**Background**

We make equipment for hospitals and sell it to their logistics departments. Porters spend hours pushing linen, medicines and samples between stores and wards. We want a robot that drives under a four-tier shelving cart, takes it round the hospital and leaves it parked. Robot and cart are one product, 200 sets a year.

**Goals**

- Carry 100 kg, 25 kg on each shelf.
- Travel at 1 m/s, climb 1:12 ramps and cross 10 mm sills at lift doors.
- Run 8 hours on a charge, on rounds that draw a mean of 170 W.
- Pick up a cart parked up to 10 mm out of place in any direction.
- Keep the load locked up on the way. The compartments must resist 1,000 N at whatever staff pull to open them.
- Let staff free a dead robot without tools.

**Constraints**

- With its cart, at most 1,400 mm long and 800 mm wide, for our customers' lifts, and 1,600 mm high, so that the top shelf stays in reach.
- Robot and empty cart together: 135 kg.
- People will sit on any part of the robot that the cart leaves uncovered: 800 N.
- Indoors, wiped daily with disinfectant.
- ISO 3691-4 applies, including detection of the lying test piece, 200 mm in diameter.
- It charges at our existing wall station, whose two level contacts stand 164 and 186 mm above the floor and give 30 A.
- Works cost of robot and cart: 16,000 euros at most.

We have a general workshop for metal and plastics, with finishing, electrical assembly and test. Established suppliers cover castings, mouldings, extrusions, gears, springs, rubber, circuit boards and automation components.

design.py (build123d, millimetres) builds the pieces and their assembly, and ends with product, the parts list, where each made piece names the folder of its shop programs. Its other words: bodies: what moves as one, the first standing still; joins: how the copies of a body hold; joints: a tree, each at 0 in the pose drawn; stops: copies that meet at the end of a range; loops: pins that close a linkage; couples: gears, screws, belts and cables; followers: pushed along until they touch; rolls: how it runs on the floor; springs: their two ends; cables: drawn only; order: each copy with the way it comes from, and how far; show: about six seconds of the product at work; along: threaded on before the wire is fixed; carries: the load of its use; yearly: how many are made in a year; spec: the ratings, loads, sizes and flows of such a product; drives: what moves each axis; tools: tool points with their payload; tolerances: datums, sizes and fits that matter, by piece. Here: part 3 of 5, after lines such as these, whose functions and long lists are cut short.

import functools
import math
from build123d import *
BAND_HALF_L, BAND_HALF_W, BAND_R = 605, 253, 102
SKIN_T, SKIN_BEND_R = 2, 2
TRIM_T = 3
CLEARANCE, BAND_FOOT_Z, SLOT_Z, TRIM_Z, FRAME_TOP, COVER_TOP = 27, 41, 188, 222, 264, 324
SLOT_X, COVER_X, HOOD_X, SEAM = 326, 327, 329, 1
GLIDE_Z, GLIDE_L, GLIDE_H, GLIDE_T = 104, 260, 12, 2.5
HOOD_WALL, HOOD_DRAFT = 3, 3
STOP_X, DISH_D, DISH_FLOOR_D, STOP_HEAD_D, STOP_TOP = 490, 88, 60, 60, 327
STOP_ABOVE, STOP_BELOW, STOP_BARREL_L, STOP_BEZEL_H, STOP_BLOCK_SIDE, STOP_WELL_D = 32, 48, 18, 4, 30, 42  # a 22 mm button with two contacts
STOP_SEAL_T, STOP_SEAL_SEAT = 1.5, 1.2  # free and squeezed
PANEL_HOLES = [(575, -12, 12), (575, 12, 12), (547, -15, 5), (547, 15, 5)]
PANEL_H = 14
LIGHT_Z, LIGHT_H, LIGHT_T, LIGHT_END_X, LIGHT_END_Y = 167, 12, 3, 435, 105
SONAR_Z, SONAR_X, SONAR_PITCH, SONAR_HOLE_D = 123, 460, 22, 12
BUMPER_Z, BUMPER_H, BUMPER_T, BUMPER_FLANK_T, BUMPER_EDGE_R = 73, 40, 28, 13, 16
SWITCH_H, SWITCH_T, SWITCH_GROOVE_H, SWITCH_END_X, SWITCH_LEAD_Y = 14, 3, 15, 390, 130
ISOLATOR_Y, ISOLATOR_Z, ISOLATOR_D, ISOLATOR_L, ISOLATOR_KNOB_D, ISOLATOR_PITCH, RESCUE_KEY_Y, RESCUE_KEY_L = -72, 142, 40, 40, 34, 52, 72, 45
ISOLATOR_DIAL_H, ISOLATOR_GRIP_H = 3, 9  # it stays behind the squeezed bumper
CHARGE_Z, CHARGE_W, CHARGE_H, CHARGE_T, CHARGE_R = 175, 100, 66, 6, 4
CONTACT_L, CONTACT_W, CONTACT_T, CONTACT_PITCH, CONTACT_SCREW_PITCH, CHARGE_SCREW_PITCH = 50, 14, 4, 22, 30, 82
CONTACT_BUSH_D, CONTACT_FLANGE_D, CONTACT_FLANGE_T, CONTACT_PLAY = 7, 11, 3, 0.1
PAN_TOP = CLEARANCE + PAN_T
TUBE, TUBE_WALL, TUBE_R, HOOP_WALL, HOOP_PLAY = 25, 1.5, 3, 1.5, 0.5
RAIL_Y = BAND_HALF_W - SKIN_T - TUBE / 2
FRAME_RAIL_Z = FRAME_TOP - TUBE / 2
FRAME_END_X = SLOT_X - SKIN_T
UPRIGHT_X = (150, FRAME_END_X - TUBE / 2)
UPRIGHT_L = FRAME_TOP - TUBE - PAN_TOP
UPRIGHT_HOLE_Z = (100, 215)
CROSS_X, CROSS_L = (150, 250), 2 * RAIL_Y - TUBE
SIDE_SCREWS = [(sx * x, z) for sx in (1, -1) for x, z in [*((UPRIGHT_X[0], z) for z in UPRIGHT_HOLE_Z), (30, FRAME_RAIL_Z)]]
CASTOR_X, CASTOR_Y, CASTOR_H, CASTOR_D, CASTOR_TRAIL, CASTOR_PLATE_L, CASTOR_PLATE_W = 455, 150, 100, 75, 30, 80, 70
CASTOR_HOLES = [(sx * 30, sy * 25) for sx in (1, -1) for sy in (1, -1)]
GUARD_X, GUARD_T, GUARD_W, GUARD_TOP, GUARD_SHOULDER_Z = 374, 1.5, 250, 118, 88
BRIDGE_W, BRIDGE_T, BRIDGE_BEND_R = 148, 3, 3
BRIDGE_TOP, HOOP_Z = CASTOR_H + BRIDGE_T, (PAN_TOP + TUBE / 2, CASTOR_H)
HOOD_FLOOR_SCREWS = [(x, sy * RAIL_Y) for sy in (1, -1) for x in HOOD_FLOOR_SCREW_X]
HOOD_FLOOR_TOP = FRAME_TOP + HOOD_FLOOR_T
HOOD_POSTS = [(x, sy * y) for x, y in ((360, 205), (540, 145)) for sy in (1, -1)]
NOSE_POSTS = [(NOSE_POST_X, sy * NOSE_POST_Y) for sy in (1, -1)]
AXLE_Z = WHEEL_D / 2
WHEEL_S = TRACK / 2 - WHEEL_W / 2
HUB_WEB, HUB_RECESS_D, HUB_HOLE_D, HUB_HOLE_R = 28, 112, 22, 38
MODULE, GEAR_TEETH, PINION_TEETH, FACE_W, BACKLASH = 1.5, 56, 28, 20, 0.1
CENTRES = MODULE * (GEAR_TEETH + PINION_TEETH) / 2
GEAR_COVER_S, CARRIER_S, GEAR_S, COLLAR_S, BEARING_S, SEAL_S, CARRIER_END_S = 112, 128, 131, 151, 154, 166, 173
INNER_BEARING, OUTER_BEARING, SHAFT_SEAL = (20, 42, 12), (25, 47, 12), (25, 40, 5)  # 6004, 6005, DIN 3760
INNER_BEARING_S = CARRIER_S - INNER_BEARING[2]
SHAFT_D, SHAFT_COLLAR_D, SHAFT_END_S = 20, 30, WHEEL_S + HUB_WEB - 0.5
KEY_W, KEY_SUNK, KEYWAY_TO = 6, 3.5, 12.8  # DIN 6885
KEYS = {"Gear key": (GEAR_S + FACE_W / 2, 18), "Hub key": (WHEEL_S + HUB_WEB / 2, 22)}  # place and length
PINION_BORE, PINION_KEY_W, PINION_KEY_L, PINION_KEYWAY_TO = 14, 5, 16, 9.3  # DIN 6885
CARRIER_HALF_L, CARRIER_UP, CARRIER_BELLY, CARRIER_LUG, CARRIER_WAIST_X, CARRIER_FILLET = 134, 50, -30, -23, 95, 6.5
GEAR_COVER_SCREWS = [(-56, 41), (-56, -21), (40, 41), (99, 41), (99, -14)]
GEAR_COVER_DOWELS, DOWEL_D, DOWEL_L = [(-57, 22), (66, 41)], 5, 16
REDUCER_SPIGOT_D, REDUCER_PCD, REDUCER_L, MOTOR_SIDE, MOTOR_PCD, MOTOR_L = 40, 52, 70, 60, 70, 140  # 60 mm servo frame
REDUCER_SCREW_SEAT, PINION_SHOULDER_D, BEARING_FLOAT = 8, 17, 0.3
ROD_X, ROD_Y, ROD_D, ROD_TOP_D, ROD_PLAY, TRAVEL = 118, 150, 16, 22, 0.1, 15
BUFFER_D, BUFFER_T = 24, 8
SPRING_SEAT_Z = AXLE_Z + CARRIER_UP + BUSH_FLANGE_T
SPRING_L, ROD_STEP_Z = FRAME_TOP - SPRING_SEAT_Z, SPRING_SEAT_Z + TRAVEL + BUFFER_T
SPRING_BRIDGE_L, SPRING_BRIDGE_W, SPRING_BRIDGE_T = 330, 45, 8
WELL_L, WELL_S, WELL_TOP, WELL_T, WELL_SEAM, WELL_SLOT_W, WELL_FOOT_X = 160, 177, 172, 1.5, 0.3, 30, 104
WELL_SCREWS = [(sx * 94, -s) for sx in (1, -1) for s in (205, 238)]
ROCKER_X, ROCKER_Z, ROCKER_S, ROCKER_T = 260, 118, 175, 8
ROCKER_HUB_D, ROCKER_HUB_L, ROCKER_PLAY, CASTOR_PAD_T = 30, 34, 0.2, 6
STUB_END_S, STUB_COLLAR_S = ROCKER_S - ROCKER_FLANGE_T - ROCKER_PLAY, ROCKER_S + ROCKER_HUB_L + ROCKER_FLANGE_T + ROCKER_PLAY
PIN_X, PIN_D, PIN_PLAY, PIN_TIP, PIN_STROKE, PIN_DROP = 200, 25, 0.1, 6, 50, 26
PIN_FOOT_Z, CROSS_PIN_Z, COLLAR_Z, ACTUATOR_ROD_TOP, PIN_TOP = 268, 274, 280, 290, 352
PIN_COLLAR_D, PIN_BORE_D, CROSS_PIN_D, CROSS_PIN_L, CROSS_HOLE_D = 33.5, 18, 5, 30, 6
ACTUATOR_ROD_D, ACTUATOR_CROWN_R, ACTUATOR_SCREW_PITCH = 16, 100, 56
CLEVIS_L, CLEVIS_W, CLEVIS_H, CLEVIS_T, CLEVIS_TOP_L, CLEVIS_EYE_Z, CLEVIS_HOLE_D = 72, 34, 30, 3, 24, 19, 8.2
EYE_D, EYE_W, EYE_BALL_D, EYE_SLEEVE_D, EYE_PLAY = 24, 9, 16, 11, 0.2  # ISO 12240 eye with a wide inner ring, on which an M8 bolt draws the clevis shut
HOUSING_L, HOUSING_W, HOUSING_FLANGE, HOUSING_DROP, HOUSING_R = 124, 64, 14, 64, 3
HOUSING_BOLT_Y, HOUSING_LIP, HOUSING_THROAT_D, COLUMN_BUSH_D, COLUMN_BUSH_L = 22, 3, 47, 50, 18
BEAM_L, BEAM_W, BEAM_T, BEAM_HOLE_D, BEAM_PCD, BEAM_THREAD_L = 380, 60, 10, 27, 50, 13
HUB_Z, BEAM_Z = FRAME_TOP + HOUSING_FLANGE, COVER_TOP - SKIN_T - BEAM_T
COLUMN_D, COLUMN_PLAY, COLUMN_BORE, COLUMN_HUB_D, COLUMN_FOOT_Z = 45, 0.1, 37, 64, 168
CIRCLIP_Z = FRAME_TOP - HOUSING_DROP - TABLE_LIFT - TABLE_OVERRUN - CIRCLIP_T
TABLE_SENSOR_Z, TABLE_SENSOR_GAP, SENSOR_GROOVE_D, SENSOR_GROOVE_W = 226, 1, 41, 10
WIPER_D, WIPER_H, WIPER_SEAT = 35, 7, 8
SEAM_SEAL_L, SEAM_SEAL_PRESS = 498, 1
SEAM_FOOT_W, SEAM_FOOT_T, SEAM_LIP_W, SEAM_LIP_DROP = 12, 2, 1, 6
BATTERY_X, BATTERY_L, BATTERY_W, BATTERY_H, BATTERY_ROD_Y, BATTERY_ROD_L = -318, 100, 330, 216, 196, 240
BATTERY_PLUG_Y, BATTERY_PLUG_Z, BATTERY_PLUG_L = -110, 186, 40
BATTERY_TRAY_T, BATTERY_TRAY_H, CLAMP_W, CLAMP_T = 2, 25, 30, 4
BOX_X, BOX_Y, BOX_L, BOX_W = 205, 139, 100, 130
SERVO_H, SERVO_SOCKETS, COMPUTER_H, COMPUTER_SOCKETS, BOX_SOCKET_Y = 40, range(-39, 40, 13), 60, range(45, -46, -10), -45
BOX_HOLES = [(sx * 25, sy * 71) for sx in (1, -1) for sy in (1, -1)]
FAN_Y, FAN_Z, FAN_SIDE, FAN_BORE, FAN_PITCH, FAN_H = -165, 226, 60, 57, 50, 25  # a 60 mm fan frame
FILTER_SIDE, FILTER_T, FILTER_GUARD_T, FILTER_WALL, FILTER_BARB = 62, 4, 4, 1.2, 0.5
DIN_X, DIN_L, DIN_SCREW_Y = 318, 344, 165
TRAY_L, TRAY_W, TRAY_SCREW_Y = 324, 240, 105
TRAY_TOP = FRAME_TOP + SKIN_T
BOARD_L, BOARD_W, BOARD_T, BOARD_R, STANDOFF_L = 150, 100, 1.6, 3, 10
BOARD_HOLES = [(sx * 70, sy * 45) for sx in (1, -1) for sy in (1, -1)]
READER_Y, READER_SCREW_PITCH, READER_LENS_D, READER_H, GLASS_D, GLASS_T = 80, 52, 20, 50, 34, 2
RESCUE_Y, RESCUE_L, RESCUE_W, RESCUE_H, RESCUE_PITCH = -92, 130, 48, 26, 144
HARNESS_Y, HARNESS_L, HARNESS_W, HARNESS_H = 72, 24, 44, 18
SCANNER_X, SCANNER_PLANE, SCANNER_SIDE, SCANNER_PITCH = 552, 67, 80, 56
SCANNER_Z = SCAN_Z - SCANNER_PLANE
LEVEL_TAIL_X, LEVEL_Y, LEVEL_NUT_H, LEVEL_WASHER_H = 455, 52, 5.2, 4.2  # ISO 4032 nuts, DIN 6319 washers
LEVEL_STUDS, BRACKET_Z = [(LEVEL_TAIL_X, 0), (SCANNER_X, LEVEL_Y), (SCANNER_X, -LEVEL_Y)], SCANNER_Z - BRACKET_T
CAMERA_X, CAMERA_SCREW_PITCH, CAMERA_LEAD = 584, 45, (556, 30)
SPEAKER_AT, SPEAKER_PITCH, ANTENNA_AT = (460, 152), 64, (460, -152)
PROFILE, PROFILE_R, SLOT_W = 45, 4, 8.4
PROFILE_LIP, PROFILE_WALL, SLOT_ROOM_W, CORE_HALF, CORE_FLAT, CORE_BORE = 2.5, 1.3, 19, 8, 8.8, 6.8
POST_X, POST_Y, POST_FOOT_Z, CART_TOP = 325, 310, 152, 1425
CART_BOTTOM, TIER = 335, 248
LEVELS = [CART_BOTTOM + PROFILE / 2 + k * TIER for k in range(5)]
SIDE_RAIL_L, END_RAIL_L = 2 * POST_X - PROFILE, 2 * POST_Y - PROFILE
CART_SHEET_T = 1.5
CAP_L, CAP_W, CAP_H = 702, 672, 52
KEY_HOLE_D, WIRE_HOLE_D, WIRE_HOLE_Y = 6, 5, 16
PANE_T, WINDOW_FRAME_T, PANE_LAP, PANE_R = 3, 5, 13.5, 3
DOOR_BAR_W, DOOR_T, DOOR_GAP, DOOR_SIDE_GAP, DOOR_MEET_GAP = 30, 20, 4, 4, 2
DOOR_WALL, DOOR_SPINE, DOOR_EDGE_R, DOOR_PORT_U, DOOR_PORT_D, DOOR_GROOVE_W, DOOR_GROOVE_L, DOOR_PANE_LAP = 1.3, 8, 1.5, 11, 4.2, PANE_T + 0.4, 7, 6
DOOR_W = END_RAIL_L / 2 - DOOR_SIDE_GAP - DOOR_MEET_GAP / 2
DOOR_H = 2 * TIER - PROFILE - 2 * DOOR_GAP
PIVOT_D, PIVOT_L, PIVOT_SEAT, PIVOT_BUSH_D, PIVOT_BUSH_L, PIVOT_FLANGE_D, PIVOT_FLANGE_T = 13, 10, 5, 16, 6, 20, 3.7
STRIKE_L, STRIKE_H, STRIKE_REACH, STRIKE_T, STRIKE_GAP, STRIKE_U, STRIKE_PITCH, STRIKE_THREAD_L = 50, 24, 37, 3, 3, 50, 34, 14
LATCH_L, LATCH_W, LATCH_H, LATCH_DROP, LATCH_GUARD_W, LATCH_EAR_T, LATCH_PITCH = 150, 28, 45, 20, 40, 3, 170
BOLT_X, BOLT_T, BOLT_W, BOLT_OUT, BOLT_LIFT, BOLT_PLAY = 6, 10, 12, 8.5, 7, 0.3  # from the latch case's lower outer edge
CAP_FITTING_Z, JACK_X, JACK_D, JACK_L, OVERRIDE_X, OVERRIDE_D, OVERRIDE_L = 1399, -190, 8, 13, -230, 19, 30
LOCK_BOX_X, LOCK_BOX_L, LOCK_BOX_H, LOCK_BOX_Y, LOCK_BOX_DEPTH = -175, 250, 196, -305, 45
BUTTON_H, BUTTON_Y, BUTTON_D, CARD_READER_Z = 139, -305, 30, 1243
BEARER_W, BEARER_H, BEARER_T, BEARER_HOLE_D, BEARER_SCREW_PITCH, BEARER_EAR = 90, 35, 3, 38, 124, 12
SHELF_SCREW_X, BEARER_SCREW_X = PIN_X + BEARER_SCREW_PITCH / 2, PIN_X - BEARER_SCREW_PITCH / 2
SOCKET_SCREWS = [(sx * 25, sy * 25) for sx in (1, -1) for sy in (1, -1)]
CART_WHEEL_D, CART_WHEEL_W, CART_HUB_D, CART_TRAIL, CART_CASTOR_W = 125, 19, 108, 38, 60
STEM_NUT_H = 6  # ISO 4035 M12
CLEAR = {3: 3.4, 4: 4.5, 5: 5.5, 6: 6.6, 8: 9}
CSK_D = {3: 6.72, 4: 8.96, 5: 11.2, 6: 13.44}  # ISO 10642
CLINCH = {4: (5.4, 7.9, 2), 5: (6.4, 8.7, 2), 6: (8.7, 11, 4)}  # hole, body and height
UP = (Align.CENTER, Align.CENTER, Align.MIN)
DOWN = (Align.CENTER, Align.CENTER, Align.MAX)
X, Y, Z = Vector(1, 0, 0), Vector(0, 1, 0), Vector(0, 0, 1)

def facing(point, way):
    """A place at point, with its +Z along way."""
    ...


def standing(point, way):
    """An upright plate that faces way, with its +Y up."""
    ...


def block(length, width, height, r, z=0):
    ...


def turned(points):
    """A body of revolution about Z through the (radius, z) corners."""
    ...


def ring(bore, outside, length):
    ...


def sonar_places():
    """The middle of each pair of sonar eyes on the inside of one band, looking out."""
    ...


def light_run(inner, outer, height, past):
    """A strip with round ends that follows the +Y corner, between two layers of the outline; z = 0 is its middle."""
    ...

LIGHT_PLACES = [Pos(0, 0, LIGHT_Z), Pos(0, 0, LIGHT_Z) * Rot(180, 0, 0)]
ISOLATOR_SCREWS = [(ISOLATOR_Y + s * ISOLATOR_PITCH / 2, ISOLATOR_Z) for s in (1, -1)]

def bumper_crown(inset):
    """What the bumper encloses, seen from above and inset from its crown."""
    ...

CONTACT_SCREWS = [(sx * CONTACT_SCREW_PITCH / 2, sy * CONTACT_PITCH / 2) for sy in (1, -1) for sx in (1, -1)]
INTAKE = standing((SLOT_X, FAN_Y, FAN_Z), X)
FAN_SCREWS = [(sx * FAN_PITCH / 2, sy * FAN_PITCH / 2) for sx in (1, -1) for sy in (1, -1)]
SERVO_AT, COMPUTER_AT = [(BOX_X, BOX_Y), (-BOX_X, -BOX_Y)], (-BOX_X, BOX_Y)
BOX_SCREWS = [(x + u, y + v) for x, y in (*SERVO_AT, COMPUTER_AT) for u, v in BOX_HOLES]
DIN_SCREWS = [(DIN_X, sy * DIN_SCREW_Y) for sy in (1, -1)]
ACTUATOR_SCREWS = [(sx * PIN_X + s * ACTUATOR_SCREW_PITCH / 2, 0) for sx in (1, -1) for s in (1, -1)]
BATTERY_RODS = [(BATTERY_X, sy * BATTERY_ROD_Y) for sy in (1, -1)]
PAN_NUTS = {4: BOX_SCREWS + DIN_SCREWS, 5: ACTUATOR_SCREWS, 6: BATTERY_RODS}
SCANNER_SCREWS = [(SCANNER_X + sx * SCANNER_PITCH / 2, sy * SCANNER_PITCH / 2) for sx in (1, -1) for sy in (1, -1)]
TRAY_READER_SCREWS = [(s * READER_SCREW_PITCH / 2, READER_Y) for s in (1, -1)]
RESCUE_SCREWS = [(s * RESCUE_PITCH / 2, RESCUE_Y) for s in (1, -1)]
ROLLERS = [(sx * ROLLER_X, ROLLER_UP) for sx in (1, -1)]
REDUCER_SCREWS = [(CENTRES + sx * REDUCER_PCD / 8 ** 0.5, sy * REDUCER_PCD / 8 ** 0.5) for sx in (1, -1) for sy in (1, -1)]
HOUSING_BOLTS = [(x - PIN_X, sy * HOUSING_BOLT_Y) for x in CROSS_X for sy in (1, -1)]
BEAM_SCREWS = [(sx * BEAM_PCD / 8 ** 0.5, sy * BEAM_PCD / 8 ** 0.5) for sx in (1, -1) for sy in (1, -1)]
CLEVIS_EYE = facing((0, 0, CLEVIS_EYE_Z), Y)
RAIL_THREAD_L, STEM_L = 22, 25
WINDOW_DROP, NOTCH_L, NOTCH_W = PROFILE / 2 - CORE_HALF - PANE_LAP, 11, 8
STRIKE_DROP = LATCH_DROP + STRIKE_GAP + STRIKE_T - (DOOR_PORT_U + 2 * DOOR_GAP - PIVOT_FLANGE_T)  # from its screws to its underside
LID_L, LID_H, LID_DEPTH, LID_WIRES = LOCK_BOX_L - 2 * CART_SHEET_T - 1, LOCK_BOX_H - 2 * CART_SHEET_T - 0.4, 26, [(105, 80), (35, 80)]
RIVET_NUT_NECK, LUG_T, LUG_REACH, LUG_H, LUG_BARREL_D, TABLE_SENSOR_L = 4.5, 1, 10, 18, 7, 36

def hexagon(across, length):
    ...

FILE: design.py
# ================================================================ Bought units
def socket_shell(place, width=16, height=10):
    """A keyed socket that stands 6 out of a face."""
    with BuildPart() as shell:
        with Locations(place):
            Box(width, height, 6, align=UP)
            with Locations((0, height / 2, 3)):
                Box(3, 3, 6)
    return shell.part


MOTOR_SCREWS = [(sx * MOTOR_PCD / 8 ** 0.5, sy * MOTOR_PCD / 8 ** 0.5) for sx in (1, -1) for sy in (1, -1)]
REDUCER_THREADS = [(x - CENTRES, y) for x, y in REDUCER_SCREWS]
MOTOR_FLANGE_T, MOTOR_SOCKETS = 8, (-95, -122)


def servo_motor():
    with BuildPart() as motor:
        add(block(MOTOR_SIDE, MOTOR_SIDE, MOTOR_L, 4, -MOTOR_L))
        with Locations((0, 0, -MOTOR_FLANGE_T)), GridLocations(MOTOR_SIDE, MOTOR_SIDE, 2, 2):
            Box(20, 20, MOTOR_L, align=DOWN, mode=Mode.SUBTRACT)
        Cylinder(25, 3, align=UP)
        with Locations((0, 0, 3)):
            Hole(7.05, MOTOR_L - 10)
        with Locations((0, 0, -17)):
            Cylinder(16.5, 59, align=DOWN, mode=Mode.SUBTRACT)
        with Locations(*MOTOR_SCREWS):
            Hole(CLEAR[4] / 2)
        for z in MOTOR_SOCKETS:
            add(socket_shell(facing((0, MOTOR_SIDE / 2, z), Y), 16, 14))
    return motor.part


def servo_rotor():
    with BuildPart() as rotor:
        add(turned([(0, 15 - MOTOR_L), (7, 15 - MOTOR_L), (7, -75), (16, -75), (16, -18), (7, -18), (7, 28), (0, 28)]))
        with Locations((0, 0, 17)):
            Box(PINION_KEY_W - 0.02, 9, 18, align=(Align.CENTER, Align.MIN, Align.CENTER))
    return rotor.part


def reducer_housing():
    with BuildPart() as housing:
        Cylinder(MOTOR_SIDE / 2, REDUCER_L, align=DOWN)
        add(block(MOTOR_SIDE, MOTOR_SIDE, 22, 4, -REDUCER_L))
        add(turned([(0, 0), (REDUCER_SPIGOT_D / 2 - 0.01, 0), (REDUCER_SPIGOT_D / 2 - 0.01, 2.5), (REDUCER_SPIGOT_D / 2 - 0.5, 3), (0, 3)]))
        add(turned([(0, 3), (0, -REDUCER_L), (25.01, -REDUCER_L), (25.01, 4 - REDUCER_L), (13.05, 4 - REDUCER_L), (13.05, -56.1), (18.1, -56.1), (18.1, -47.9), (13.05, -47.9), (13.05, -26.1), (18.1, -26.1), (18.1, -17.9), (13.05, -17.9),
                    (13.05, -14), (8.55, -14), (8.55, 3)]), mode=Mode.SUBTRACT)
        with Locations(*REDUCER_THREADS):
            Cylinder(2.5, 10, align=DOWN, mode=Mode.SUBTRACT)
        with Locations(*[(x, y, -REDUCER_L) for x, y in MOTOR_SCREWS]):
            Cylinder(2, 10, align=UP, mode=Mode.SUBTRACT)
    return housing.part


def reducer_input():
    with BuildPart() as sun:
        add(turned([(7, 5 - REDUCER_L), (13, 5 - REDUCER_L), (13, -56), (18, -56), (18, -48), (13, -48), (13, -31.2), (4, -31.2), (4, -20), (0, -20), (0, 28.2 - REDUCER_L), (7, 28.2 - REDUCER_L)]))
        with Locations((0, 0, -REDUCER_L)):
            Box(PINION_KEY_W, PINION_KEYWAY_TO, 28.2, align=(Align.CENTER, Align.MIN, Align.MIN), mode=Mode.SUBTRACT)
    return sun.part


PINION_S = GEAR_S - 0.5
REDUCER_SHAFT_L = PINION_S + FACE_W + 0.5 - GEAR_COVER_S


def reducer_output():
    shoulder, r = PINION_S - GEAR_COVER_S, PINION_BORE / 2 - 0.005
    with BuildPart() as shaft:
        add(turned([(0, -19.8), (4.05, -19.8), (4.05, -31), (13, -31), (13, -26), (18, -26), (18, -18), (13, -18), (13, -14.2),
                    (PINION_SHOULDER_D / 2, -14.2), (PINION_SHOULDER_D / 2, shoulder), (r, shoulder), (r, REDUCER_SHAFT_L), (0, REDUCER_SHAFT_L)]))
        with BuildSketch(Plane.ZX), Locations((shoulder + FACE_W / 2, 0)):
            SlotOverall(PINION_KEY_L, PINION_KEY_W - 0.02)
        extrude(amount=PINION_KEYWAY_TO - 0.3)
        with Locations((0, 0, REDUCER_SHAFT_L)):
            Hole(2.5, 13)
    return shaft.part


ACTUATOR_TUBE_TOP, GEARBOX_Z, GEARBOX_H = 236, CLEVIS_H + 4, 32


def actuator_case():
    with BuildPart() as case:
        with BuildSketch(Plane.XZ), Locations((0, (CLEVIS_EYE_Z + GEARBOX_Z) / 2)):
            SlotCenterToCenter(GEARBOX_Z - CLEVIS_EYE_Z, EYE_D, rotation=90)
        extrude(amount=EYE_W / 2, both=True)
        with Locations(CLEVIS_EYE):
            Sphere(EYE_BALL_D / 2 + 0.02, mode=Mode.SUBTRACT)
        with Locations((0, -19)):
            add(block(40, 78, GEARBOX_H, 16, GEARBOX_Z))
        with Locations((0, 0, GEARBOX_Z)):
            Cylinder(16, ACTUATOR_TUBE_TOP - PAN_TOP - GEARBOX_Z, align=UP)
        with Locations((0, -38, GEARBOX_Z)):
            Cylinder(18, 122 - GEARBOX_Z, align=UP)
        with Locations((0, 0, ACTUATOR_TUBE_TOP - PAN_TOP)):
            Hole(ACTUATOR_ROD_D / 2 + 0.05, 110)
        add(socket_shell(Pos(0, -38, 122)))
    return case.part


def actuator_ball():
    with BuildPart() as ball:
        Sphere(EYE_BALL_D / 2)
        Cylinder(EYE_SLEEVE_D / 2, CLEVIS_W - 2 * CLEVIS_T - EYE_PLAY)
        Hole(4)
    return ball.part


def actuator_rod():
    with BuildPart() as rod:
        with Locations((0, 0, ACTUATOR_ROD_TOP)):
            Cylinder(ACTUATOR_ROD_D / 2, ACTUATOR_ROD_TOP - ACTUATOR_TUBE_TOP + 110 - PIN_DROP, align=DOWN)
            Sphere(ACTUATOR_CROWN_R, align=DOWN, mode=Mode.INTERSECT)
        with Locations(facing((0, 0, CROSS_PIN_Z), Y)):
            Hole(CROSS_PIN_D / 2)
    return rod.part


def castor_plate():
    with BuildPart() as plate:
        add(block(CASTOR_PLATE_L, CASTOR_PLATE_W, 4, 8, -4))
        Cylinder(8, 16, align=DOWN)
        with Locations(*CASTOR_HOLES):
            Hole(CLEAR[6] / 2)
    return plate.part


CASTOR_AXLE = Vector(CASTOR_TRAIL, 0, CASTOR_D / 2 - CASTOR_H)


def castor_fork():
    with BuildPart() as fork:
        with BuildSketch(Plane.XZ):
            Polygon((-20, -16), (20, -16), (CASTOR_TRAIL + 11, CASTOR_AXLE.Z), (CASTOR_TRAIL - 9, CASTOR_AXLE.Z - 6), align=None)
            with Locations((CASTOR_TRAIL, CASTOR_AXLE.Z)):
                Circle(12)
        extrude(amount=17, both=True)
        with Locations((0, 0, -19)):
            Box(200, 28, 100, align=DOWN, mode=Mode.SUBTRACT)
        with Locations((0, 0, -4)):
            Cylinder(28, 13, align=DOWN)
            Hole(8.05, 12.2)
        with Locations(facing(CASTOR_AXLE, Y)):
            Cylinder(5, 38)
    return fork.part


def castor_wheel():
    with BuildPart() as wheel:
        with Locations((0, 0, -13.8)):
            add(ring(10.1, CASTOR_D, 27.6))
        fillet(wheel.edges().filter_by(GeomType.CIRCLE).group_by(SortBy.RADIUS)[-1], 6)
    return wheel.part


CART_AXLE = Vector(CART_TRAIL, 0, CART_WHEEL_D / 2)
CART_AXLE_PLANE = Plane(CART_AXLE, x_dir=X, z_dir=-Y)
CASTOR_WEB = CART_CASTOR_W - 2 * CART_WHEEL_W - 0.4


CASTOR_TOP = POST_FOOT_Z - STEM_NUT_H


def cart_castor_stem():
    """It is turned until the castor locks and centres along X, and its nut is then drawn up against the post."""
    return turned([(0, 100), (7, 100), (7, CASTOR_TOP), (6, CASTOR_TOP), (6, POST_FOOT_Z + STEM_L), (0, POST_FOOT_Z + STEM_L)])

def cart_castor_body():
    with BuildPart() as body:
        with BuildSketch(CART_AXLE_PLANE):
            Circle(81)
            Polygon((-60, 5), (-25, -22), (90, -10), (90, 90), (-60, 90), align=None, mode=Mode.INTERSECT)
        extrude(amount=17, both=True)
        with Locations((0, 0, CASTOR_TOP)):
            Cylinder(24, 77, align=DOWN)
        with Locations(CART_AXLE_PLANE.offset(CASTOR_WEB / 2).location, CART_AXLE_PLANE.offset(-CASTOR_WEB / 2 - 30).location):
            Cylinder(CART_WHEEL_D / 2 + 2, 30, align=UP, mode=Mode.SUBTRACT)
        with Locations(CART_AXLE_PLANE.location):
            Hole(5.05)
        with Locations((0, 0, CASTOR_TOP)):
            Cylinder(7.05, 47, align=DOWN, mode=Mode.SUBTRACT)
    return body.part


def cart_castor_hubs():
    """Both hubs on their axle, each with a round cap."""
    face, rim = CART_CASTOR_W / 2, CART_HUB_D / 2
    half = [(5, face - CART_WHEEL_W), (rim, face - CART_WHEEL_W), (rim, face), (rim - 7, face + 0.5), (rim - 9, face - 1), (rim - 12, face + 0.5), (16, face + 2.5), (0, face + 2.5)]
    return turned([*half, *[(r, -z) for r, z in reversed(half)]])


def cart_castor_tread():
    with BuildPart() as tread:
        add(ring(CART_HUB_D, CART_WHEEL_D, CART_WHEEL_W))
        fillet(tread.edges().filter_by(GeomType.CIRCLE).group_by(SortBy.RADIUS)[-1], 5)
    return tread.part


def pedal(outline):
    """A pedal on the castor's hood; its outline is given about the axle."""
    with BuildPart() as lever:
        with BuildSketch(CART_AXLE_PLANE) as side:
            Polygon(*outline, align=None)
            fillet(side.vertices(), 2)
            Circle(81, mode=Mode.SUBTRACT)
        extrude(amount=19, both=True)
    return lever.part


BRAKE_PEDAL = [(30, 66), (70, -8), (101, -10), (104, 14), (78, 35), (60, 57), (56, 74), (37, 82)]
STEER_PEDAL = [(55, 52), (72, -18), (98, -16), (101, 22), (88, 52), (66, 60)]


def stop_button_head():
    r, top = STOP_HEAD_D / 2, STOP_ABOVE - STOP_BEZEL_H
    with BuildPart() as head:
        add(turned([(0, 0), (9, 0), (9, top - 11), (r, top - 10), (r, top - 5), (r - 8, top - 1.5), (10, top), (0, top)]))
    return head.part


def stop_button_body():
    """Bezel above the panel at z = 0 and its seal, M22 barrel below it."""
    return turned([(0, STOP_BEZEL_H), (14.5, STOP_BEZEL_H), (14.5, STOP_SEAL_SEAT), (11, STOP_SEAL_SEAT), (11, -STOP_BARREL_L), (0, -STOP_BARREL_L)])


def stop_contact_block():
    """It clips over the barrel's end; z = 0 is the panel, and its socket faces -X."""
    with BuildPart() as contacts:
        add(block(STOP_BLOCK_SIDE, STOP_BLOCK_SIDE, STOP_BELOW - STOP_BARREL_L + 7, 6, -STOP_BELOW))
        with Locations((0, 0, -STOP_BARREL_L)):
            Cylinder(11, STOP_BARREL_L, align=UP, mode=Mode.SUBTRACT)
        add(socket_shell(standing((-STOP_BLOCK_SIDE / 2, 0, -STOP_BARREL_L), -X)))
    return contacts.part


def battery_isolator():
    with BuildPart() as switch:
        Cylinder(ISOLATOR_D / 2, ISOLATOR_L, align=DOWN)
        add(block(ISOLATOR_PITCH + 12, 20, 6, 8, -6))
        Cylinder(ISOLATOR_KNOB_D / 2, ISOLATOR_DIAL_H, align=UP)
        add(block(10, ISOLATOR_KNOB_D - 4, ISOLATOR_GRIP_H, 4, ISOLATOR_DIAL_H))
        with GridLocations(ISOLATOR_PITCH, 0, 2, 1):
            Hole(2)
    return switch.part


def key_switch(d, length):
    with BuildPart() as switch:
        add(turned([(0, -length), (d / 2, -length), (d / 2, 0), (d / 2 + 3, 0), (d / 2 + 3, 2), (d / 2 + 1, 4), (0, 4)]))
        with Locations((0, 0, 4)):
            Box(2, 9, 6, align=DOWN, mode=Mode.SUBTRACT)
    return switch.part


def bumper_switch():
    with BuildPart() as strip:
        with BuildSketch():
            add(bumper_crown(0))
            add(bumper_crown(SWITCH_T), mode=Mode.SUBTRACT)
            split(bisect_by=Plane.YZ.offset(SWITCH_END_X))
        extrude(amount=SWITCH_H / 2, both=True)
    return strip.part


def seam_seal():
    """Its foot sticks under the hood's tail edge at the origin. Its thin, slanted lip wipes the apron lightly, so that the table sinks by its own weight."""
    reach = COVER_X - HOOD_X - SEAM_SEAL_PRESS
    with BuildPart() as seal:
        with BuildSketch(Plane.XZ):
            Polygon((0, 0), (0, -SEAM_FOOT_T), (reach, -SEAM_LIP_DROP), (reach + SEAM_LIP_W, -SEAM_LIP_DROP), (SEAM_LIP_W, -SEAM_FOOT_T),
                    (SEAM_FOOT_W, -SEAM_FOOT_T), (SEAM_FOOT_W, 0), align=None)
        extrude(amount=SEAM_SEAL_L / 2, both=True)
    return seal.part


def glide_strip():
    """Its long edges are bevelled, to lead the skirt on."""
    with BuildPart() as strip:
        Box(GLIDE_L, GLIDE_H, GLIDE_T, align=UP)
        chamfer(strip.faces().sort_by(Axis.Z)[-1].edges().filter_by(Axis.X), 2)
    return strip.part


def panel_nut(thread_d, across, high):
    with BuildPart() as nut:
        add(hexagon(across, high))
        Hole(thread_d / 2)
    return nut.part


def control_panel():
    with BuildPart() as panel:
        with Locations((563, 0)):
            add(block(42, 48, PANEL_H, 3, -HOOD_WALL - PANEL_H))
        for x, y, d in PANEL_HOLES:
            with Locations((x, y, -HOOD_WALL)):
                Cylinder(d / 2 - 0.3, HOOD_WALL + d / 10, align=UP)
    return panel.part


def sonar():
    with BuildPart() as unit:
        with BuildSketch(Plane.XZ):
            Polygon((-22, -14), (22, -14), (22, -1), (17, 0), (-17, 0), (-22, -1), align=None)  # the bevels lie on the corner's curve
        extrude(amount=9, both=True)
        with GridLocations(SONAR_PITCH, 0, 2, 1):
            Cylinder(SONAR_HOLE_D / 2 - 0.5, 3.5, align=UP)
    return unit.part


def light_strip():
    return light_run(BAND_R - SKIN_T - 4, BAND_R - SKIN_T, LIGHT_H + 10, 8)


def finned_box(height, sockets, socket_w):
    """A finned case on a base plate with two ears; its sockets face up."""
    with BuildPart() as case:
        add(block(BOX_L, BOX_W + 24, 3, 5))
        add(block(BOX_L, BOX_W, height, 4))
        with Locations((0, 18, height)), GridLocations(9, 0, 10, 1):
            Box(4, BOX_W - 50, 7, align=DOWN, mode=Mode.SUBTRACT)
        for x in sockets:
            add(socket_shell(Pos(x, BOX_SOCKET_Y, height), socket_w))
        with Locations(*BOX_HOLES):
            Hole(CLEAR[4] / 2)
    return case.part


def fan():
    with BuildPart() as unit:
        add(block(FAN_SIDE, FAN_SIDE, FAN_H, 4))
        Hole(FAN_BORE / 2)
        Cylinder(13, FAN_H, align=UP)
        with Locations((0, 0, FAN_H / 2)), PolarLocations(20, 7):
            Box(18, 14, 1.5, rotation=(35, 0, 0))
        with Locations((0, 0, FAN_H - 1)), GridLocations(7.5, 0, 7, 1):
            Box(2, FAN_SIDE - 2, 2)
        with Locations(*FAN_SCREWS):
            Hole(CLEAR[4] / 2)
    return unit.part


def filter_guard():
    """The cover's barbs catch in the rebate along its foot."""
    with BuildSketch() as grille:
        Circle(FAN_BORE / 2)
        with GridLocations(12, 0, 4, 1):
            Rectangle(1.5, FAN_BORE, mode=Mode.SUBTRACT)
    with BuildPart() as guard:
        add(block(FILTER_SIDE, FILTER_SIDE, FILTER_GUARD_T, 4))
        with GridLocations(FILTER_SIDE, 0, 2, 1):
            Box(4 * FILTER_BARB, FILTER_SIDE, FILTER_WALL, align=UP, mode=Mode.SUBTRACT)
        extrude(grille.sketch, FILTER_GUARD_T, mode=Mode.SUBTRACT)
        with Locations(*[(x, y, FILTER_GUARD_T) for x, y in FAN_SCREWS]):
            CounterSinkHole(CLEAR[4] / 2, CSK_D[4] / 2, counter_sink_angle=90)
    return guard.part


def filter_cover():
    """It snaps over the guard, and holds the mat."""
    depth = FILTER_GUARD_T + FILTER_T
    with BuildPart() as cover:
        add(block(FILTER_SIDE + 2 * FILTER_WALL, FILTER_SIDE + 2 * FILTER_WALL, depth + FILTER_WALL, 4 + FILTER_WALL))
        add(block(FILTER_SIDE, FILTER_SIDE, depth, 4), mode=Mode.SUBTRACT)
        with BuildSketch(), GridLocations(14, 14, 4, 4):
            RectangleRounded(12.5, 12.5, 1)
        extrude(amount=depth + FILTER_WALL, mode=Mode.SUBTRACT)
        with BuildSketch(Plane.XZ):
            Polygon((FILTER_SIDE / 2, 0), (FILTER_SIDE / 2, FILTER_WALL), (FILTER_SIDE / 2 - FILTER_BARB, FILTER_WALL - FILTER_BARB / 2), align=None)
            mirror(about=Plane.YZ)
        extrude(amount=8, both=True)
    return cover.part


BATTERY_Z = PAN_TOP + BATTERY_TRAY_T
BATTERY_SOCKET = standing((-BATTERY_L / 2, BATTERY_PLUG_Y, BATTERY_PLUG_Z - BATTERY_Z), -X)


def battery_plug():
    """It latches over the pack's socket, whose root is z = 0."""
    with BuildPart() as plug:
        add(block(42, 24, BATTERY_PLUG_L, 2))
        add(socket_shell(Location(), 36, 16), mode=Mode.SUBTRACT)
    return plug.part


def battery():
    with BuildPart() as pack:
        add(block(BATTERY_L, BATTERY_W, BATTERY_H, 6))
        add(socket_shell(BATTERY_SOCKET, 36, 16))
    return pack.part


def din_rail():
    """EN 60715 top-hat rail, 35 x 7.5."""
    with BuildPart() as bar:
        half = [(13.5, 0), (13.5, 6.5), (17.5, 6.5), (17.5, 7.5), (12.5, 7.5), (12.5, 1)]
        with BuildSketch(Plane.XZ):
            Polygon(*half, *[(-x, z) for x, z in reversed(half)], align=None)
        extrude(amount=DIN_L / 2, both=True)
        with GridLocations(0, 2 * DIN_SCREW_Y, 1, 2):
            Hole(CLEAR[4] / 2)
    return bar.part


def din_module(width, height):
    """A case that clips over the rail's flanges, with a terminal shoulder on each side."""
    half = [(17.5, 7.5), (17.5, 6.5), (15.5, 6.5), (15.5, 4), (42, 4), (42, 50), (24, 50), (24, height)]
    with BuildPart() as case:
        with BuildSketch(Plane.XZ):
            Polygon(*half, *[(-x, z) for x, z in reversed(half)], align=None)
        extrude(amount=width / 2, both=True)
    return case.part


def scanner():
    with BuildPart() as unit:
        add(block(SCANNER_SIDE, SCANNER_SIDE, 52, 10))
        low, high = SCANNER_PLANE - 8, SCANNER_PLANE + 8
        add(turned([(0, 52), (35, 52), (35, low), (29, low), (33, high), (35, high), (35, 95), (0, 95)]))
        with GridLocations(SCANNER_PITCH, SCANNER_PITCH, 2, 2):
            Cylinder(2.5, 10, align=UP, mode=Mode.SUBTRACT)
        add(socket_shell(facing((-SCANNER_SIDE / 2, 0, 25), -X), 16, 16))
    return unit.part


def depth_camera():
    with BuildPart() as camera:
        with BuildSketch(Plane.YZ), Locations((0, -12.5)):
            SlotOverall(90, 25)
        extrude(amount=12.5, both=True)
        with Locations(*[facing((12.5, y, -12.5), X) for y in (-30, -15, 20, 32)]):
            Hole(4, 1)
        with GridLocations(0, CAMERA_SCREW_PITCH, 1, 2):
            Hole(1.5, 6)
    return camera.part


def eared_unit(body, pitch, hole):
    """A case on a strap with two screw holes."""
    with BuildPart() as unit:
        add(body)
        add(block(pitch + 12, 14, 3, 5))
        with GridLocations(pitch, 0, 2, 1):
            Hole(hole / 2)
    return unit.part


def cart_reader():
    with BuildPart() as reader:
        add(block(38, 38, 32, 4))
        Cylinder(READER_LENS_D / 2, READER_H, align=UP)
    return eared_unit(reader.part, READER_SCREW_PITCH, CLEAR[4])


def speaker():
    with BuildPart() as unit:
        add(turned([(22, 0), (26, 0), (26, 4), (15, 16), (15, 26), (0, 26), (0, 12)]))
        with GridLocations(SPEAKER_PITCH - 2, 0, 2, 1):
            add(block(14, 14, 6, 3))
        with GridLocations(SPEAKER_PITCH, 0, 2, 1):
            Hole(2)
    return unit.part


BOLT_Y, BOLT_BAR_Z, BOLT_BAR_H = STRIKE_U + DOOR_MEET_GAP / 2, 4, 8


def latch_case():
    """It hangs below the door rail, so that its wall shuts the slit over the leaves and no blade reaches the bolt.
    Under it are a guard behind the leaves' meeting gap, and a lip that the shut leaves' strikes meet."""
    lip = STRIKE_REACH - (PROFILE - DOOR_T) / 2
    corner = (Align.MIN, Align.CENTER, Align.MIN)
    with BuildPart() as case:
        Box(LATCH_W, LATCH_L, LATCH_H, align=corner)
        with Locations((lip, 0, -BOLT_OUT)):
            Box(LATCH_W - lip, LATCH_L, BOLT_OUT, align=corner)
        with Locations((0, 0, -BOLT_OUT)):
            Box(lip, LATCH_GUARD_W, BOLT_OUT, align=corner)
        with Locations((0, 0, LATCH_DROP + PROFILE / 2 - 10)):
            Box(LATCH_EAR_T, LATCH_PITCH + 20, 20, align=corner)
        with Locations(*[facing((LATCH_EAR_T, s * LATCH_PITCH / 2, LATCH_DROP + PROFILE / 2), X) for s in (1, -1)]):
            Hole(CLEAR[6] / 2)
        with Locations((BOLT_X - 0.1, 0, BOLT_BAR_Z)):
            Box(BOLT_T + 0.2, 2 * BOLT_Y + BOLT_W + 0.2, BOLT_BAR_H + BOLT_LIFT, align=corner, mode=Mode.SUBTRACT)
        with Locations((BOLT_X - 0.1, 0)), GridLocations(0, 2 * BOLT_Y, 1, 2):
            Box(BOLT_T + 0.2, BOLT_W + 0.2, BOLT_BAR_Z, align=corner, mode=Mode.SUBTRACT)
    return case.part


def latch_bolt():
    """A nose for each leaf, bevelled so that a closing strike lifts it against the latch's own spring."""
    back = BOLT_X + BOLT_T
    with BuildPart() as bolt:
        with Locations((BOLT_X, 0, BOLT_BAR_Z)):
            Box(BOLT_T, 2 * BOLT_Y + BOLT_W, BOLT_BAR_H, align=(Align.MIN, Align.CENTER, Align.MIN))
        with BuildSketch(Plane.XZ.offset(BOLT_Y), Plane.XZ.offset(-BOLT_Y)):
            Polygon((BOLT_X, BOLT_BAR_Z), (BOLT_X, 0), (BOLT_X + BOLT_OUT, -BOLT_OUT), (back, -BOLT_OUT), (back, BOLT_BAR_Z), align=None)
        extrude(amount=BOLT_W / 2, both=True)
    return bolt.part


def charge_jack():
    """For a 5.5 x 2.1 plug; the panel lies below z = 0."""
    return turned([(0, -JACK_L), (3.25, -JACK_L), (3.25, -8), (JACK_D / 2, -8), (JACK_D / 2, 0), (5, 0), (5, 2), (2.8, 2), (2.8, -7), (1.05, -7), (1.05, 1), (0, 1)])


def door_button():
    return turned([(0, 0), (BUTTON_D / 2, 0), (BUTTON_D / 2, 3), (BUTTON_D / 2 - 3, 5), (BUTTON_D / 2 - 4, 5), (BUTTON_D / 2 - 6, 8), (0, 9)])


def card_reader():
    with BuildPart() as reader:
        add(block(38, 68, 18, 6))
        fillet(reader.faces().sort_by(Axis.Z)[-1].edges(), 4)
        with Locations((0, 0, 18)), GridLocations(0, 44, 1, 2):
            CounterBoreHole(CLEAR[6] / 2, 5.5, 12)
    return reader.part


# ================================================================ Where each copy stands
ENDS = [Location(), Rot(0, 0, 180)]  # front and rear; right and left for the drive modules
REAR = ENDS[1]
FLIP = Rot(180, 0, 0)
AXLE = Pos(0, 0, AXLE_Z) * Plane.XZ.location
CHARGE = REAR * Plane.YZ.offset(BAND_HALF_L).location * Pos(0, CHARGE_Z)
MESH, KEY_UP = Rot(0, 0, 180 / PINION_TEETH), Rot(0, 0, 90)
MOTOR_S = GEAR_COVER_S - REDUCER_L
DOOR_Z = [(LEVELS[k] + LEVELS[k + 2]) / 2 - DOOR_GAP + PIVOT_FLANGE_T for k in (0, 2)]
LEAVES = [(z, side) for z in DOOR_Z for side in (-1, 1)]
MEETING_Y = DOOR_MEET_GAP / 2 + DOOR_PORT_U
SHELF_Z = [z + PROFILE / 2 for z in LEVELS[:4]]
CART_CASTORS = [end * Pos(-POST_X, sy * POST_Y) for end in ENDS for sy in (-1, 1)]
CORNERS = [(sx, sy) for sx in (1, -1) for sy in (-1, 1)]
ROBOT_CASTORS = [Pos(sx * CASTOR_X, sy * CASTOR_Y, CASTOR_H) * REAR for sx, sy in CORNERS]
DIN_MODULES = {"Main breaker": (-148, 18, 75), "Terminal block": (-110, 54, 56), "Charge relay": (-63, 36, 70), "Contactor": (-20.5, 45, 85),
               "Converter": (69, 36, 80), "Safety controller": (123, 68, 100)}  # y, width and height


def both(*places):
    return [end * place for end in ENDS for place in places]


def on_axle(s, *points, turn=Location()):
    return both(*[AXLE * Pos(x, y, s) * turn for x, y in points or [(0, 0)]])


def on_rocker(s, turn=Location()):
    return [facing((sx * ROCKER_X, sy * s, ROCKER_Z), Y * sy) * turn for sx, sy in CORNERS]


def upward(points, z):
    return [Pos(x, y, z) for x, y in points]


def downward(points, z):
    return [Pos(x, y, z) * FLIP for x, y in points]


def lying(point, side):
    """A level bar, with its +X towards side and its +Y up."""
    return Plane(point, x_dir=side, z_dir=side.cross(Z)).location


def rail_screws(rails, length):
    return [r * end * Pos(0, 0, length / 2 + PROFILE_LIP) for r in rails for end in (Location(), FLIP)]


def windows(way, reach, offset):
    return [standing(way * (reach + offset) + Z * (z + TIER / 2 - WINDOW_DROP), way) for z in LEVELS[:4]]


def door_corners(y, lift):
    return [facing((-POST_X, side * y, z + way * (DOOR_H / 2 + lift)), Z * way) for z, side in LEAVES for way in (-1, 1)]


def door_bar(z, side, way):
    return Plane((-POST_X, side * (DOOR_W + DOOR_MEET_GAP) / 2, z + way * (DOOR_H / 2 - DOOR_PORT_U)), x_dir=Z * -way, z_dir=Y * -way).location


def stile(z, y, groove):
    return Plane((-POST_X, y, z), x_dir=Y * groove, z_dir=Z).location


RODS = [(sx * ROD_X, -ROD_Y) for sx in (1, -1)]
PINION_AT = (CENTRES, 0)
SIDE_RAILS = [lying((0, sy * POST_Y, z), Y * -sy) for z in LEVELS for sy in (-1, 1)]
HANDLE_RAIL = SIDE_RAILS[6]
END_RAILS = [lying((POST_X, 0, z), -X) for z in LEVELS]
DOOR_RAILS = [lying((-POST_X, 0, z), X) for z in LEVELS[::2]]
SHELF_FIXINGS = [standing((sx * SHELF_SCREW_X, sy * END_RAIL_L / 2, z), Y * -sy) for z in LEVELS[:4] for sy in (-1, 1) for sx in (-1, 1)]
BEARER_FIXINGS = [standing((sx * BEARER_SCREW_X, sy * END_RAIL_L / 2, LEVELS[0]), Y * -sy) for sy in (-1, 1) for sx in (-1, 1)]
LATCH_FIXINGS = [standing((PROFILE / 2 - POST_X, sy * LATCH_PITCH / 2, z), X) for z in LEVELS[2::2] for sy in (-1, 1)]
SLOT_GRIPS = [CART_SHEET_T + BEARER_T] * 4 + [CART_SHEET_T] * 12 + [CART_SHEET_T + BEARER_T] * 4 + [LATCH_EAR_T] * 4
SOCKET_FIXINGS = [(sx * PIN_X + u, v) for sx in (1, -1) for u, v in SOCKET_SCREWS]
CARD_READER = standing((POST_X + PROFILE / 2, -POST_Y, CARD_READER_Z), X)
READER_FIXINGS = [CARD_READER * Pos(0, s * 22) * Rot(0, 0, 90) for s in (1, -1)]
STRIKES = [Pos(DOOR_T / 2 - POST_X, side * BOLT_Y, z + DOOR_H / 2 - DOOR_PORT_U - STRIKE_DROP) * FLIP for z, side in LEAVES]
LATCHES = [Pos(PROFILE / 2 - POST_X, 0, z - PROFILE / 2 - LATCH_DROP) for z in LEVELS[2::2]]
CLEATS = [Pos(sx * POST_X, sy * END_RAIL_L / 2, CART_TOP - CART_SHEET_T) * Rot(0, 0, -sy * 90) for sx, sy in CORNERS]
JACK, OVERRIDE = (standing((x, CAP_W / 2, CAP_FITTING_Z), Y) for x in (JACK_X, OVERRIDE_X))
RESCUE_KEY = standing((BAND_HALF_L, RESCUE_KEY_Y, ISOLATOR_Z), X)
GLAZING_T = (PANE_T + WINDOW_FRAME_T) / 2
BOXED_SHELF_Z, WIRE_Y = SHELF_Z[1::2], WIRE_HOLE_Y - POST_Y
LOCK_BOXES = [standing((LOCK_BOX_X, LOCK_BOX_Y, z + LOCK_BOX_H / 2), -Y) for z in BOXED_SHELF_Z]
LIDS = [standing((LOCK_BOX_X, LOCK_BOX_Y + LOCK_BOX_DEPTH, z + CART_SHEET_T + LID_H / 2), Y) for z in BOXED_SHELF_Z]
FRAME_SCREWS = [(sx * CROSS_X[0], -ROD_Y, SPRING_BRIDGE_T) for sx in (1, -1)] + [(PIN_X + x, y, HOUSING_FLANGE) for x, y in HOUSING_BOLTS]
TRAY_SCREWS = [(sx * CROSS_X[0], sy * TRAY_SCREW_Y) for sx in (1, -1) for sy in (1, -1)]
SLOT_FLOOR_FIXINGS = [facing((FRAME_END_X, sy * RAIL_Y, UPRIGHT_HOLE_Z[1]), X) for sy in (-1, 1)]
SIDE_FIXINGS = both(*[Plane.XZ.offset(BAND_HALF_W - SKIN_T).location * Pos(x, z) for x, z in SIDE_SCREWS])
CONTACT_BACKS = [CHARGE * p for p in downward(CONTACT_SCREWS, -CONTACT_PLAY - CONTACT_FLANGE_T)]
CHARGE_STUDS = CONTACT_BACKS[::3]  # across from each other; both lugs point to the middle of the band's window

PLACES = {
    "Floor pan": [Pos(0, 0, CLEARANCE)],
    "Upright": both(*[Pos(x, sy * RAIL_Y, PAN_TOP + UPRIGHT_L / 2) * Rot(0, 0, sy * turn) for x, turn in zip(UPRIGHT_X, (90, 0)) for sy in (-1, 1)]),
    "Rocker upright": [Pos(sx * ROCKER_X, sy * RAIL_Y, PAN_TOP + UPRIGHT_L / 2) for sx, sy in CORNERS],
    "Stub axle": on_rocker(0),
    "Hanger": both(*[Pos(x, 0, PAN_TOP + UPRIGHT_L / 2) for x in CROSS_X]),
    "Top rail": both(lying((0, -RAIL_Y, FRAME_RAIL_Z), -Y)),
    "Cross member": both(*[lying((x, 0, FRAME_RAIL_Z), X) for x in CROSS_X]),
    "Frame boss": both(*upward([at[:2] for at in FRAME_SCREWS], FRAME_TOP - TUBE)),
    "End hoop": both(*[Pos(0, 0, z) for z in HOOP_Z]),
    "Splash guard": both(Plane.YZ.offset(GUARD_X).location),
    "Nose bridge": both(Pos(0, 0, BRIDGE_TOP)),
    "Battery tray": [Pos(BATTERY_X, 0, PAN_TOP) * FLIP],
    **{f"Pan nut M{size}": downward(points, CLEARANCE) for size, points in PAN_NUTS.items()},
    "Levelling stud": upward(LEVEL_STUDS, BRIDGE_TOP - BRIDGE_T),
    "Rivet nut M4": SIDE_FIXINGS + upward(TRAY_SCREWS, FRAME_TOP) + SLOT_FLOOR_FIXINGS,
    "Rivet nut M5": both(*upward(HOOD_FLOOR_SCREWS, FRAME_TOP)),
    "Rocker arm": [standing((sx * ROCKER_X, sy * (ROCKER_S + ROCKER_T / 2), ROCKER_Z), Y * -sx) for sx, sy in CORNERS],
    "Rocker hub": on_rocker(ROCKER_S),
    "Castor pad": ROBOT_CASTORS,
    "Rocker bush": [bush for pair in zip(on_rocker(ROCKER_S, FLIP), on_rocker(ROCKER_S + ROCKER_HUB_L)) for bush in pair],
    "Rocker washer": on_rocker(STUB_END_S, FLIP),
    "Rocker screw, thread lock": on_rocker(STUB_END_S - 3, FLIP),
    "Castor plate": ROBOT_CASTORS,
    "Castor fork": ROBOT_CASTORS,
    "Castor wheel": [c * facing(CASTOR_AXLE, Y) for c in ROBOT_CASTORS],
    "Castor screw, thread lock": [c * p for c in ROBOT_CASTORS for p in downward(CASTOR_HOLES, -4)],
    "Carrier": on_axle(CARRIER_S),
    "Gear cover": on_axle(GEAR_COVER_S),
    "Gear cover screw": on_axle(GEAR_COVER_S, *GEAR_COVER_SCREWS, turn=FLIP),
    "Dowel": on_axle(CARRIER_S - DOWEL_L / 2, *GEAR_COVER_DOWELS),
    "Cam follower, thread lock": on_axle(CARRIER_END_S, *ROLLERS),
    "Wheel shaft": on_axle(0),
    **{name: both(AXLE * Plane.ZX.offset(SHAFT_D / 2 - KEY_SUNK).location * Pos(s, 0)) for name, (s, _) in KEYS.items()},
    "Wheel gear": on_axle(COLLAR_S, turn=Rot(0, 180, 0) * KEY_UP),
    "Gear spacer": on_axle(CARRIER_S),
    "Inner bearing inner ring": on_axle(INNER_BEARING_S),
    "Inner bearing outer ring": on_axle(INNER_BEARING_S),
    "Outer bearing inner ring": on_axle(BEARING_S),
    "Outer bearing outer ring": on_axle(BEARING_S),
    "Shaft seal": on_axle(CARRIER_END_S - SHAFT_SEAL[2]),
    "Wheel well": ENDS,
    "Well nut": both(*upward(WELL_SCREWS, PAN_TOP + WELL_T)),
    "Well screw, thread lock": both(*downward(WELL_SCREWS, CLEARANCE)),
    "Wheel hub": on_axle(WHEEL_S, turn=KEY_UP),
    "Tyre": on_axle(WHEEL_S + 0.5, turn=KEY_UP),
    "Hub washer": on_axle(WHEEL_S + HUB_WEB),
    "Hub screw, thread lock": on_axle(WHEEL_S + HUB_WEB + 3),
    "Reducer housing": on_axle(GEAR_COVER_S, PINION_AT),
    "Reducer input": on_axle(GEAR_COVER_S, PINION_AT),
    "Reducer output": on_axle(GEAR_COVER_S, PINION_AT, turn=MESH),
    "Reducer screw": on_axle(GEAR_COVER_S + REDUCER_SCREW_SEAT, *REDUCER_SCREWS),
    "Pinion": on_axle(PINION_S, PINION_AT, turn=MESH * KEY_UP),
    "Pinion washer": on_axle(PINION_S + FACE_W + 1, PINION_AT),
    "Pinion screw, thread lock": on_axle(PINION_S + FACE_W + 3, PINION_AT),
    "Drive motor": on_axle(MOTOR_S, PINION_AT),
    "Motor rotor": on_axle(MOTOR_S, PINION_AT),
    "Motor screw": on_axle(MOTOR_S - MOTOR_FLANGE_T, *[(CENTRES + x, y) for x, y in MOTOR_SCREWS], turn=FLIP),
    "Guide bush": both(*upward(RODS, AXLE_Z + CARRIER_UP)),
    "Guide rod": both(*upward(RODS, PAN_TOP)),
    "Buffer": both(*upward(RODS, ROD_STEP_Z - BUFFER_T), *upward(RODS, PAN_TOP)),
    "Suspension spring": both(*upward(RODS, SPRING_SEAT_Z)),
    "Spring bridge": both(Pos(0, -ROD_Y, FRAME_TOP)),
    "Rod screw, thread lock": both(*upward(RODS, FRAME_TOP + SPRING_BRIDGE_T), *downward(RODS, CLEARANCE)),
    "Frame screw": both(*[Pos(x, y, FRAME_TOP + t) for x, y, t in FRAME_SCREWS]),
    "Pin actuator": both(Pos(PIN_X, 0, PAN_TOP)),
    "Actuator rod": both(Pos(PIN_X, 0)),
    "Actuator ball": both(Pos(PIN_X, 0, PAN_TOP) * CLEVIS_EYE),
    "Actuator clevis": both(Pos(PIN_X, 0, PAN_TOP)),
    "Clevis bolt": both(Pos(PIN_X, CLEVIS_W / 2, PAN_TOP) * CLEVIS_EYE),
    "Clevis nut": both(Pos(PIN_X, -CLEVIS_W / 2, PAN_TOP) * CLEVIS_EYE * FLIP),
    "Actuator screw": upward(ACTUATOR_SCREWS, PAN_TOP + CLEVIS_T),
    "Cross pin": both(facing((PIN_X, -CROSS_PIN_L / 2, CROSS_PIN_Z), Y)),
    "Coupling pin": both(Pos(PIN_X, 0)),
    "Pin housing": both(Pos(PIN_X, 0, FRAME_TOP)),
    "Column bush": both(*[Pos(PIN_X, 0, z) * FLIP for z in (HUB_Z - HOUSING_LIP, FRAME_TOP - HOUSING_DROP + COLUMN_BUSH_L)]),
    "Table sensor": both(facing((PIN_X, COLUMN_D / 2 + TABLE_SENSOR_GAP, TABLE_SENSOR_Z), Y)),
    "Lift column": both(Pos(PIN_X, 0)),

    "Circlip": both(Pos(PIN_X, 0, CIRCLIP_Z)),
    "Wiper": both(facing((PIN_X, 0, BEAM_Z - WIPER_SEAT + WIPER_H), -Z)),  # lip up, towards the dirt
    "Lift beam": both(lying((PIN_X, 0, BEAM_Z + BEAM_T / 2), X)),
    "Beam screw, thread lock": both(*upward([(PIN_X + x, y) for x, y in BEAM_SCREWS], BEAM_Z + BEAM_T)),
    "Servo drive": both(Pos(*SERVO_AT[0], PAN_TOP)),
    "Computer": [Pos(*COMPUTER_AT, PAN_TOP)],
    "Equipment screw": upward(BOX_SCREWS, PAN_TOP + 3) + upward(DIN_SCREWS, PAN_TOP + 1),
    "Filter guard": [INTAKE],
    "Fan filter": [INTAKE * Pos(0, 0, FILTER_GUARD_T)],
    "Filter cover": [INTAKE],
    "Fan": [INTAKE * Pos(0, 0, -SKIN_T) * FLIP],
    "Fan screw": [INTAKE * p for p in upward(FAN_SCREWS, FILTER_GUARD_T)],
    "Fan nut": [INTAKE * p for p in downward(FAN_SCREWS, -SKIN_T - FAN_H)],
    "DIN rail": [Pos(DIN_X, 0, PAN_TOP)],
    **{name: [Pos(DIN_X, y + k * (width + 2), PAN_TOP) for k in range(2 if name == "Contactor" else 1)] for name, (y, width, _) in DIN_MODULES.items()},
    "Battery": [Pos(BATTERY_X, 0, BATTERY_Z)],
    "Battery plug": [Pos(BATTERY_X, 0, BATTERY_Z) * BATTERY_SOCKET],
    "Battery rod, thread lock": upward(BATTERY_RODS, CLEARANCE - CLINCH[6][2] + BATTERY_ROD_L),
    "Battery clamp": [Pos(BATTERY_X, 0, BATTERY_Z + BATTERY_H)],
    "Battery nut": upward(BATTERY_RODS, BATTERY_Z + BATTERY_H + CLAMP_T),
    "Board tray": [Pos(0, 0, FRAME_TOP)],
    "Tray screw": upward(TRAY_SCREWS, TRAY_TOP),
    "Reader screw": upward(TRAY_READER_SCREWS, TRAY_TOP + 3),
    "Tray nut": downward(TRAY_READER_SCREWS + RESCUE_SCREWS, FRAME_TOP),
    "Standoff": upward(BOARD_HOLES, FRAME_TOP),
    "IO board": [Pos(0, 0, FRAME_TOP + STANDOFF_L)],
    "Board screw": upward(BOARD_HOLES, FRAME_TOP + STANDOFF_L + BOARD_T),
    "Cart reader": [Pos(0, READER_Y, TRAY_TOP)],
    "Rescue unit": [Pos(0, RESCUE_Y, TRAY_TOP)],
    "Rescue unit screw": upward(RESCUE_SCREWS, TRAY_TOP + 3),
    "Harness socket": both(Pos(CROSS_X[1], HARNESS_Y, FRAME_TOP)),
    "Scanner bracket": [Pos(0, 0, BRACKET_Z)],
    "Safety scanner": [Pos(SCANNER_X, 0, SCANNER_Z)],
    "Scanner screw": downward(SCANNER_SCREWS, BRACKET_Z),
    "Levelling nut": upward(LEVEL_STUDS, BRACKET_Z - LEVEL_WASHER_H - LEVEL_NUT_H),
    "Spherical washer": downward(LEVEL_STUDS, BRACKET_Z) + upward(LEVEL_STUDS, SCANNER_Z),
    "Bracket nut": upward(LEVEL_STUDS, SCANNER_Z + LEVEL_WASHER_H),
    "Nose post": both(*upward(NOSE_POSTS, BRIDGE_TOP)),
    "Nose post screw": both(*downward(NOSE_POSTS, CASTOR_H)),
    "Slot floor": [Location()],
    "Slot floor screw": [p * Pos(0, 0, SKIN_T) for p in SLOT_FLOOR_FIXINGS],
    "Front band": [Location()],
    "Rear band": [REAR],
    "Rear trim": [REAR * Pos(0, 0, TRIM_Z)],
    "Light strip": both(*LIGHT_PLACES),
    "Light diffuser": both(*LIGHT_PLACES),
    "Ultrasonic sensor": both(*sonar_places()),
    "Bumper switch": both(Pos(0, 0, BUMPER_Z)),
    "Bumper": both(Pos(0, 0, BUMPER_Z)),
    "Battery isolator": [standing((BAND_HALF_L - SKIN_T, ISOLATOR_Y, ISOLATOR_Z), X)],
    "Isolator screw": [standing((BAND_HALF_L, y, z), X) for y, z in ISOLATOR_SCREWS],
    "Rescue key switch": [RESCUE_KEY],
    "Charge plate": [CHARGE],
    "Charge contact": [CHARGE * Pos(0, s * CONTACT_PITCH / 2, CHARGE_T - CONTACT_T) for s in (1, -1)],
    "Contact screw, thread lock": [CHARGE * p for p in upward(CONTACT_SCREWS, CHARGE_T)],
    "Contact bush": [CHARGE * p for p in upward(CONTACT_SCREWS, CHARGE_T - CONTACT_T)],
    "Ring terminal": [CHARGE_STUDS[0] * REAR, CHARGE_STUDS[1]],
    "Terminal nut": [p * Pos(0, 0, LUG_T if p in CHARGE_STUDS else 0) for p in CONTACT_BACKS],
    "Charge plate screw": [CHARGE * Pos(s * CHARGE_SCREW_PITCH / 2, 0, CHARGE_T) for s in (1, -1)],
    "Band nut": [CHARGE * Pos(s * CHARGE_SCREW_PITCH / 2, 0, -SKIN_T) * FLIP for s in (1, -1)],
    "Side trim": both(Plane.XZ.offset(BAND_HALF_W).location),
    "Side screw": [p * Pos(0, 0, SKIN_T + TRIM_T) for p in SIDE_FIXINGS],
    "Glide strip": both(standing((0, -BAND_HALF_W - TRIM_T, GLIDE_Z), -Y)),
    "Hood": both(Pos(0, 0, FRAME_TOP)),
    "Seam seal": both(Pos(HOOD_X, 0, COVER_TOP - HOOD_WALL)),
    "Hood post": both(*downward(HOOD_POSTS, HOOD_FLOOR_TOP)),
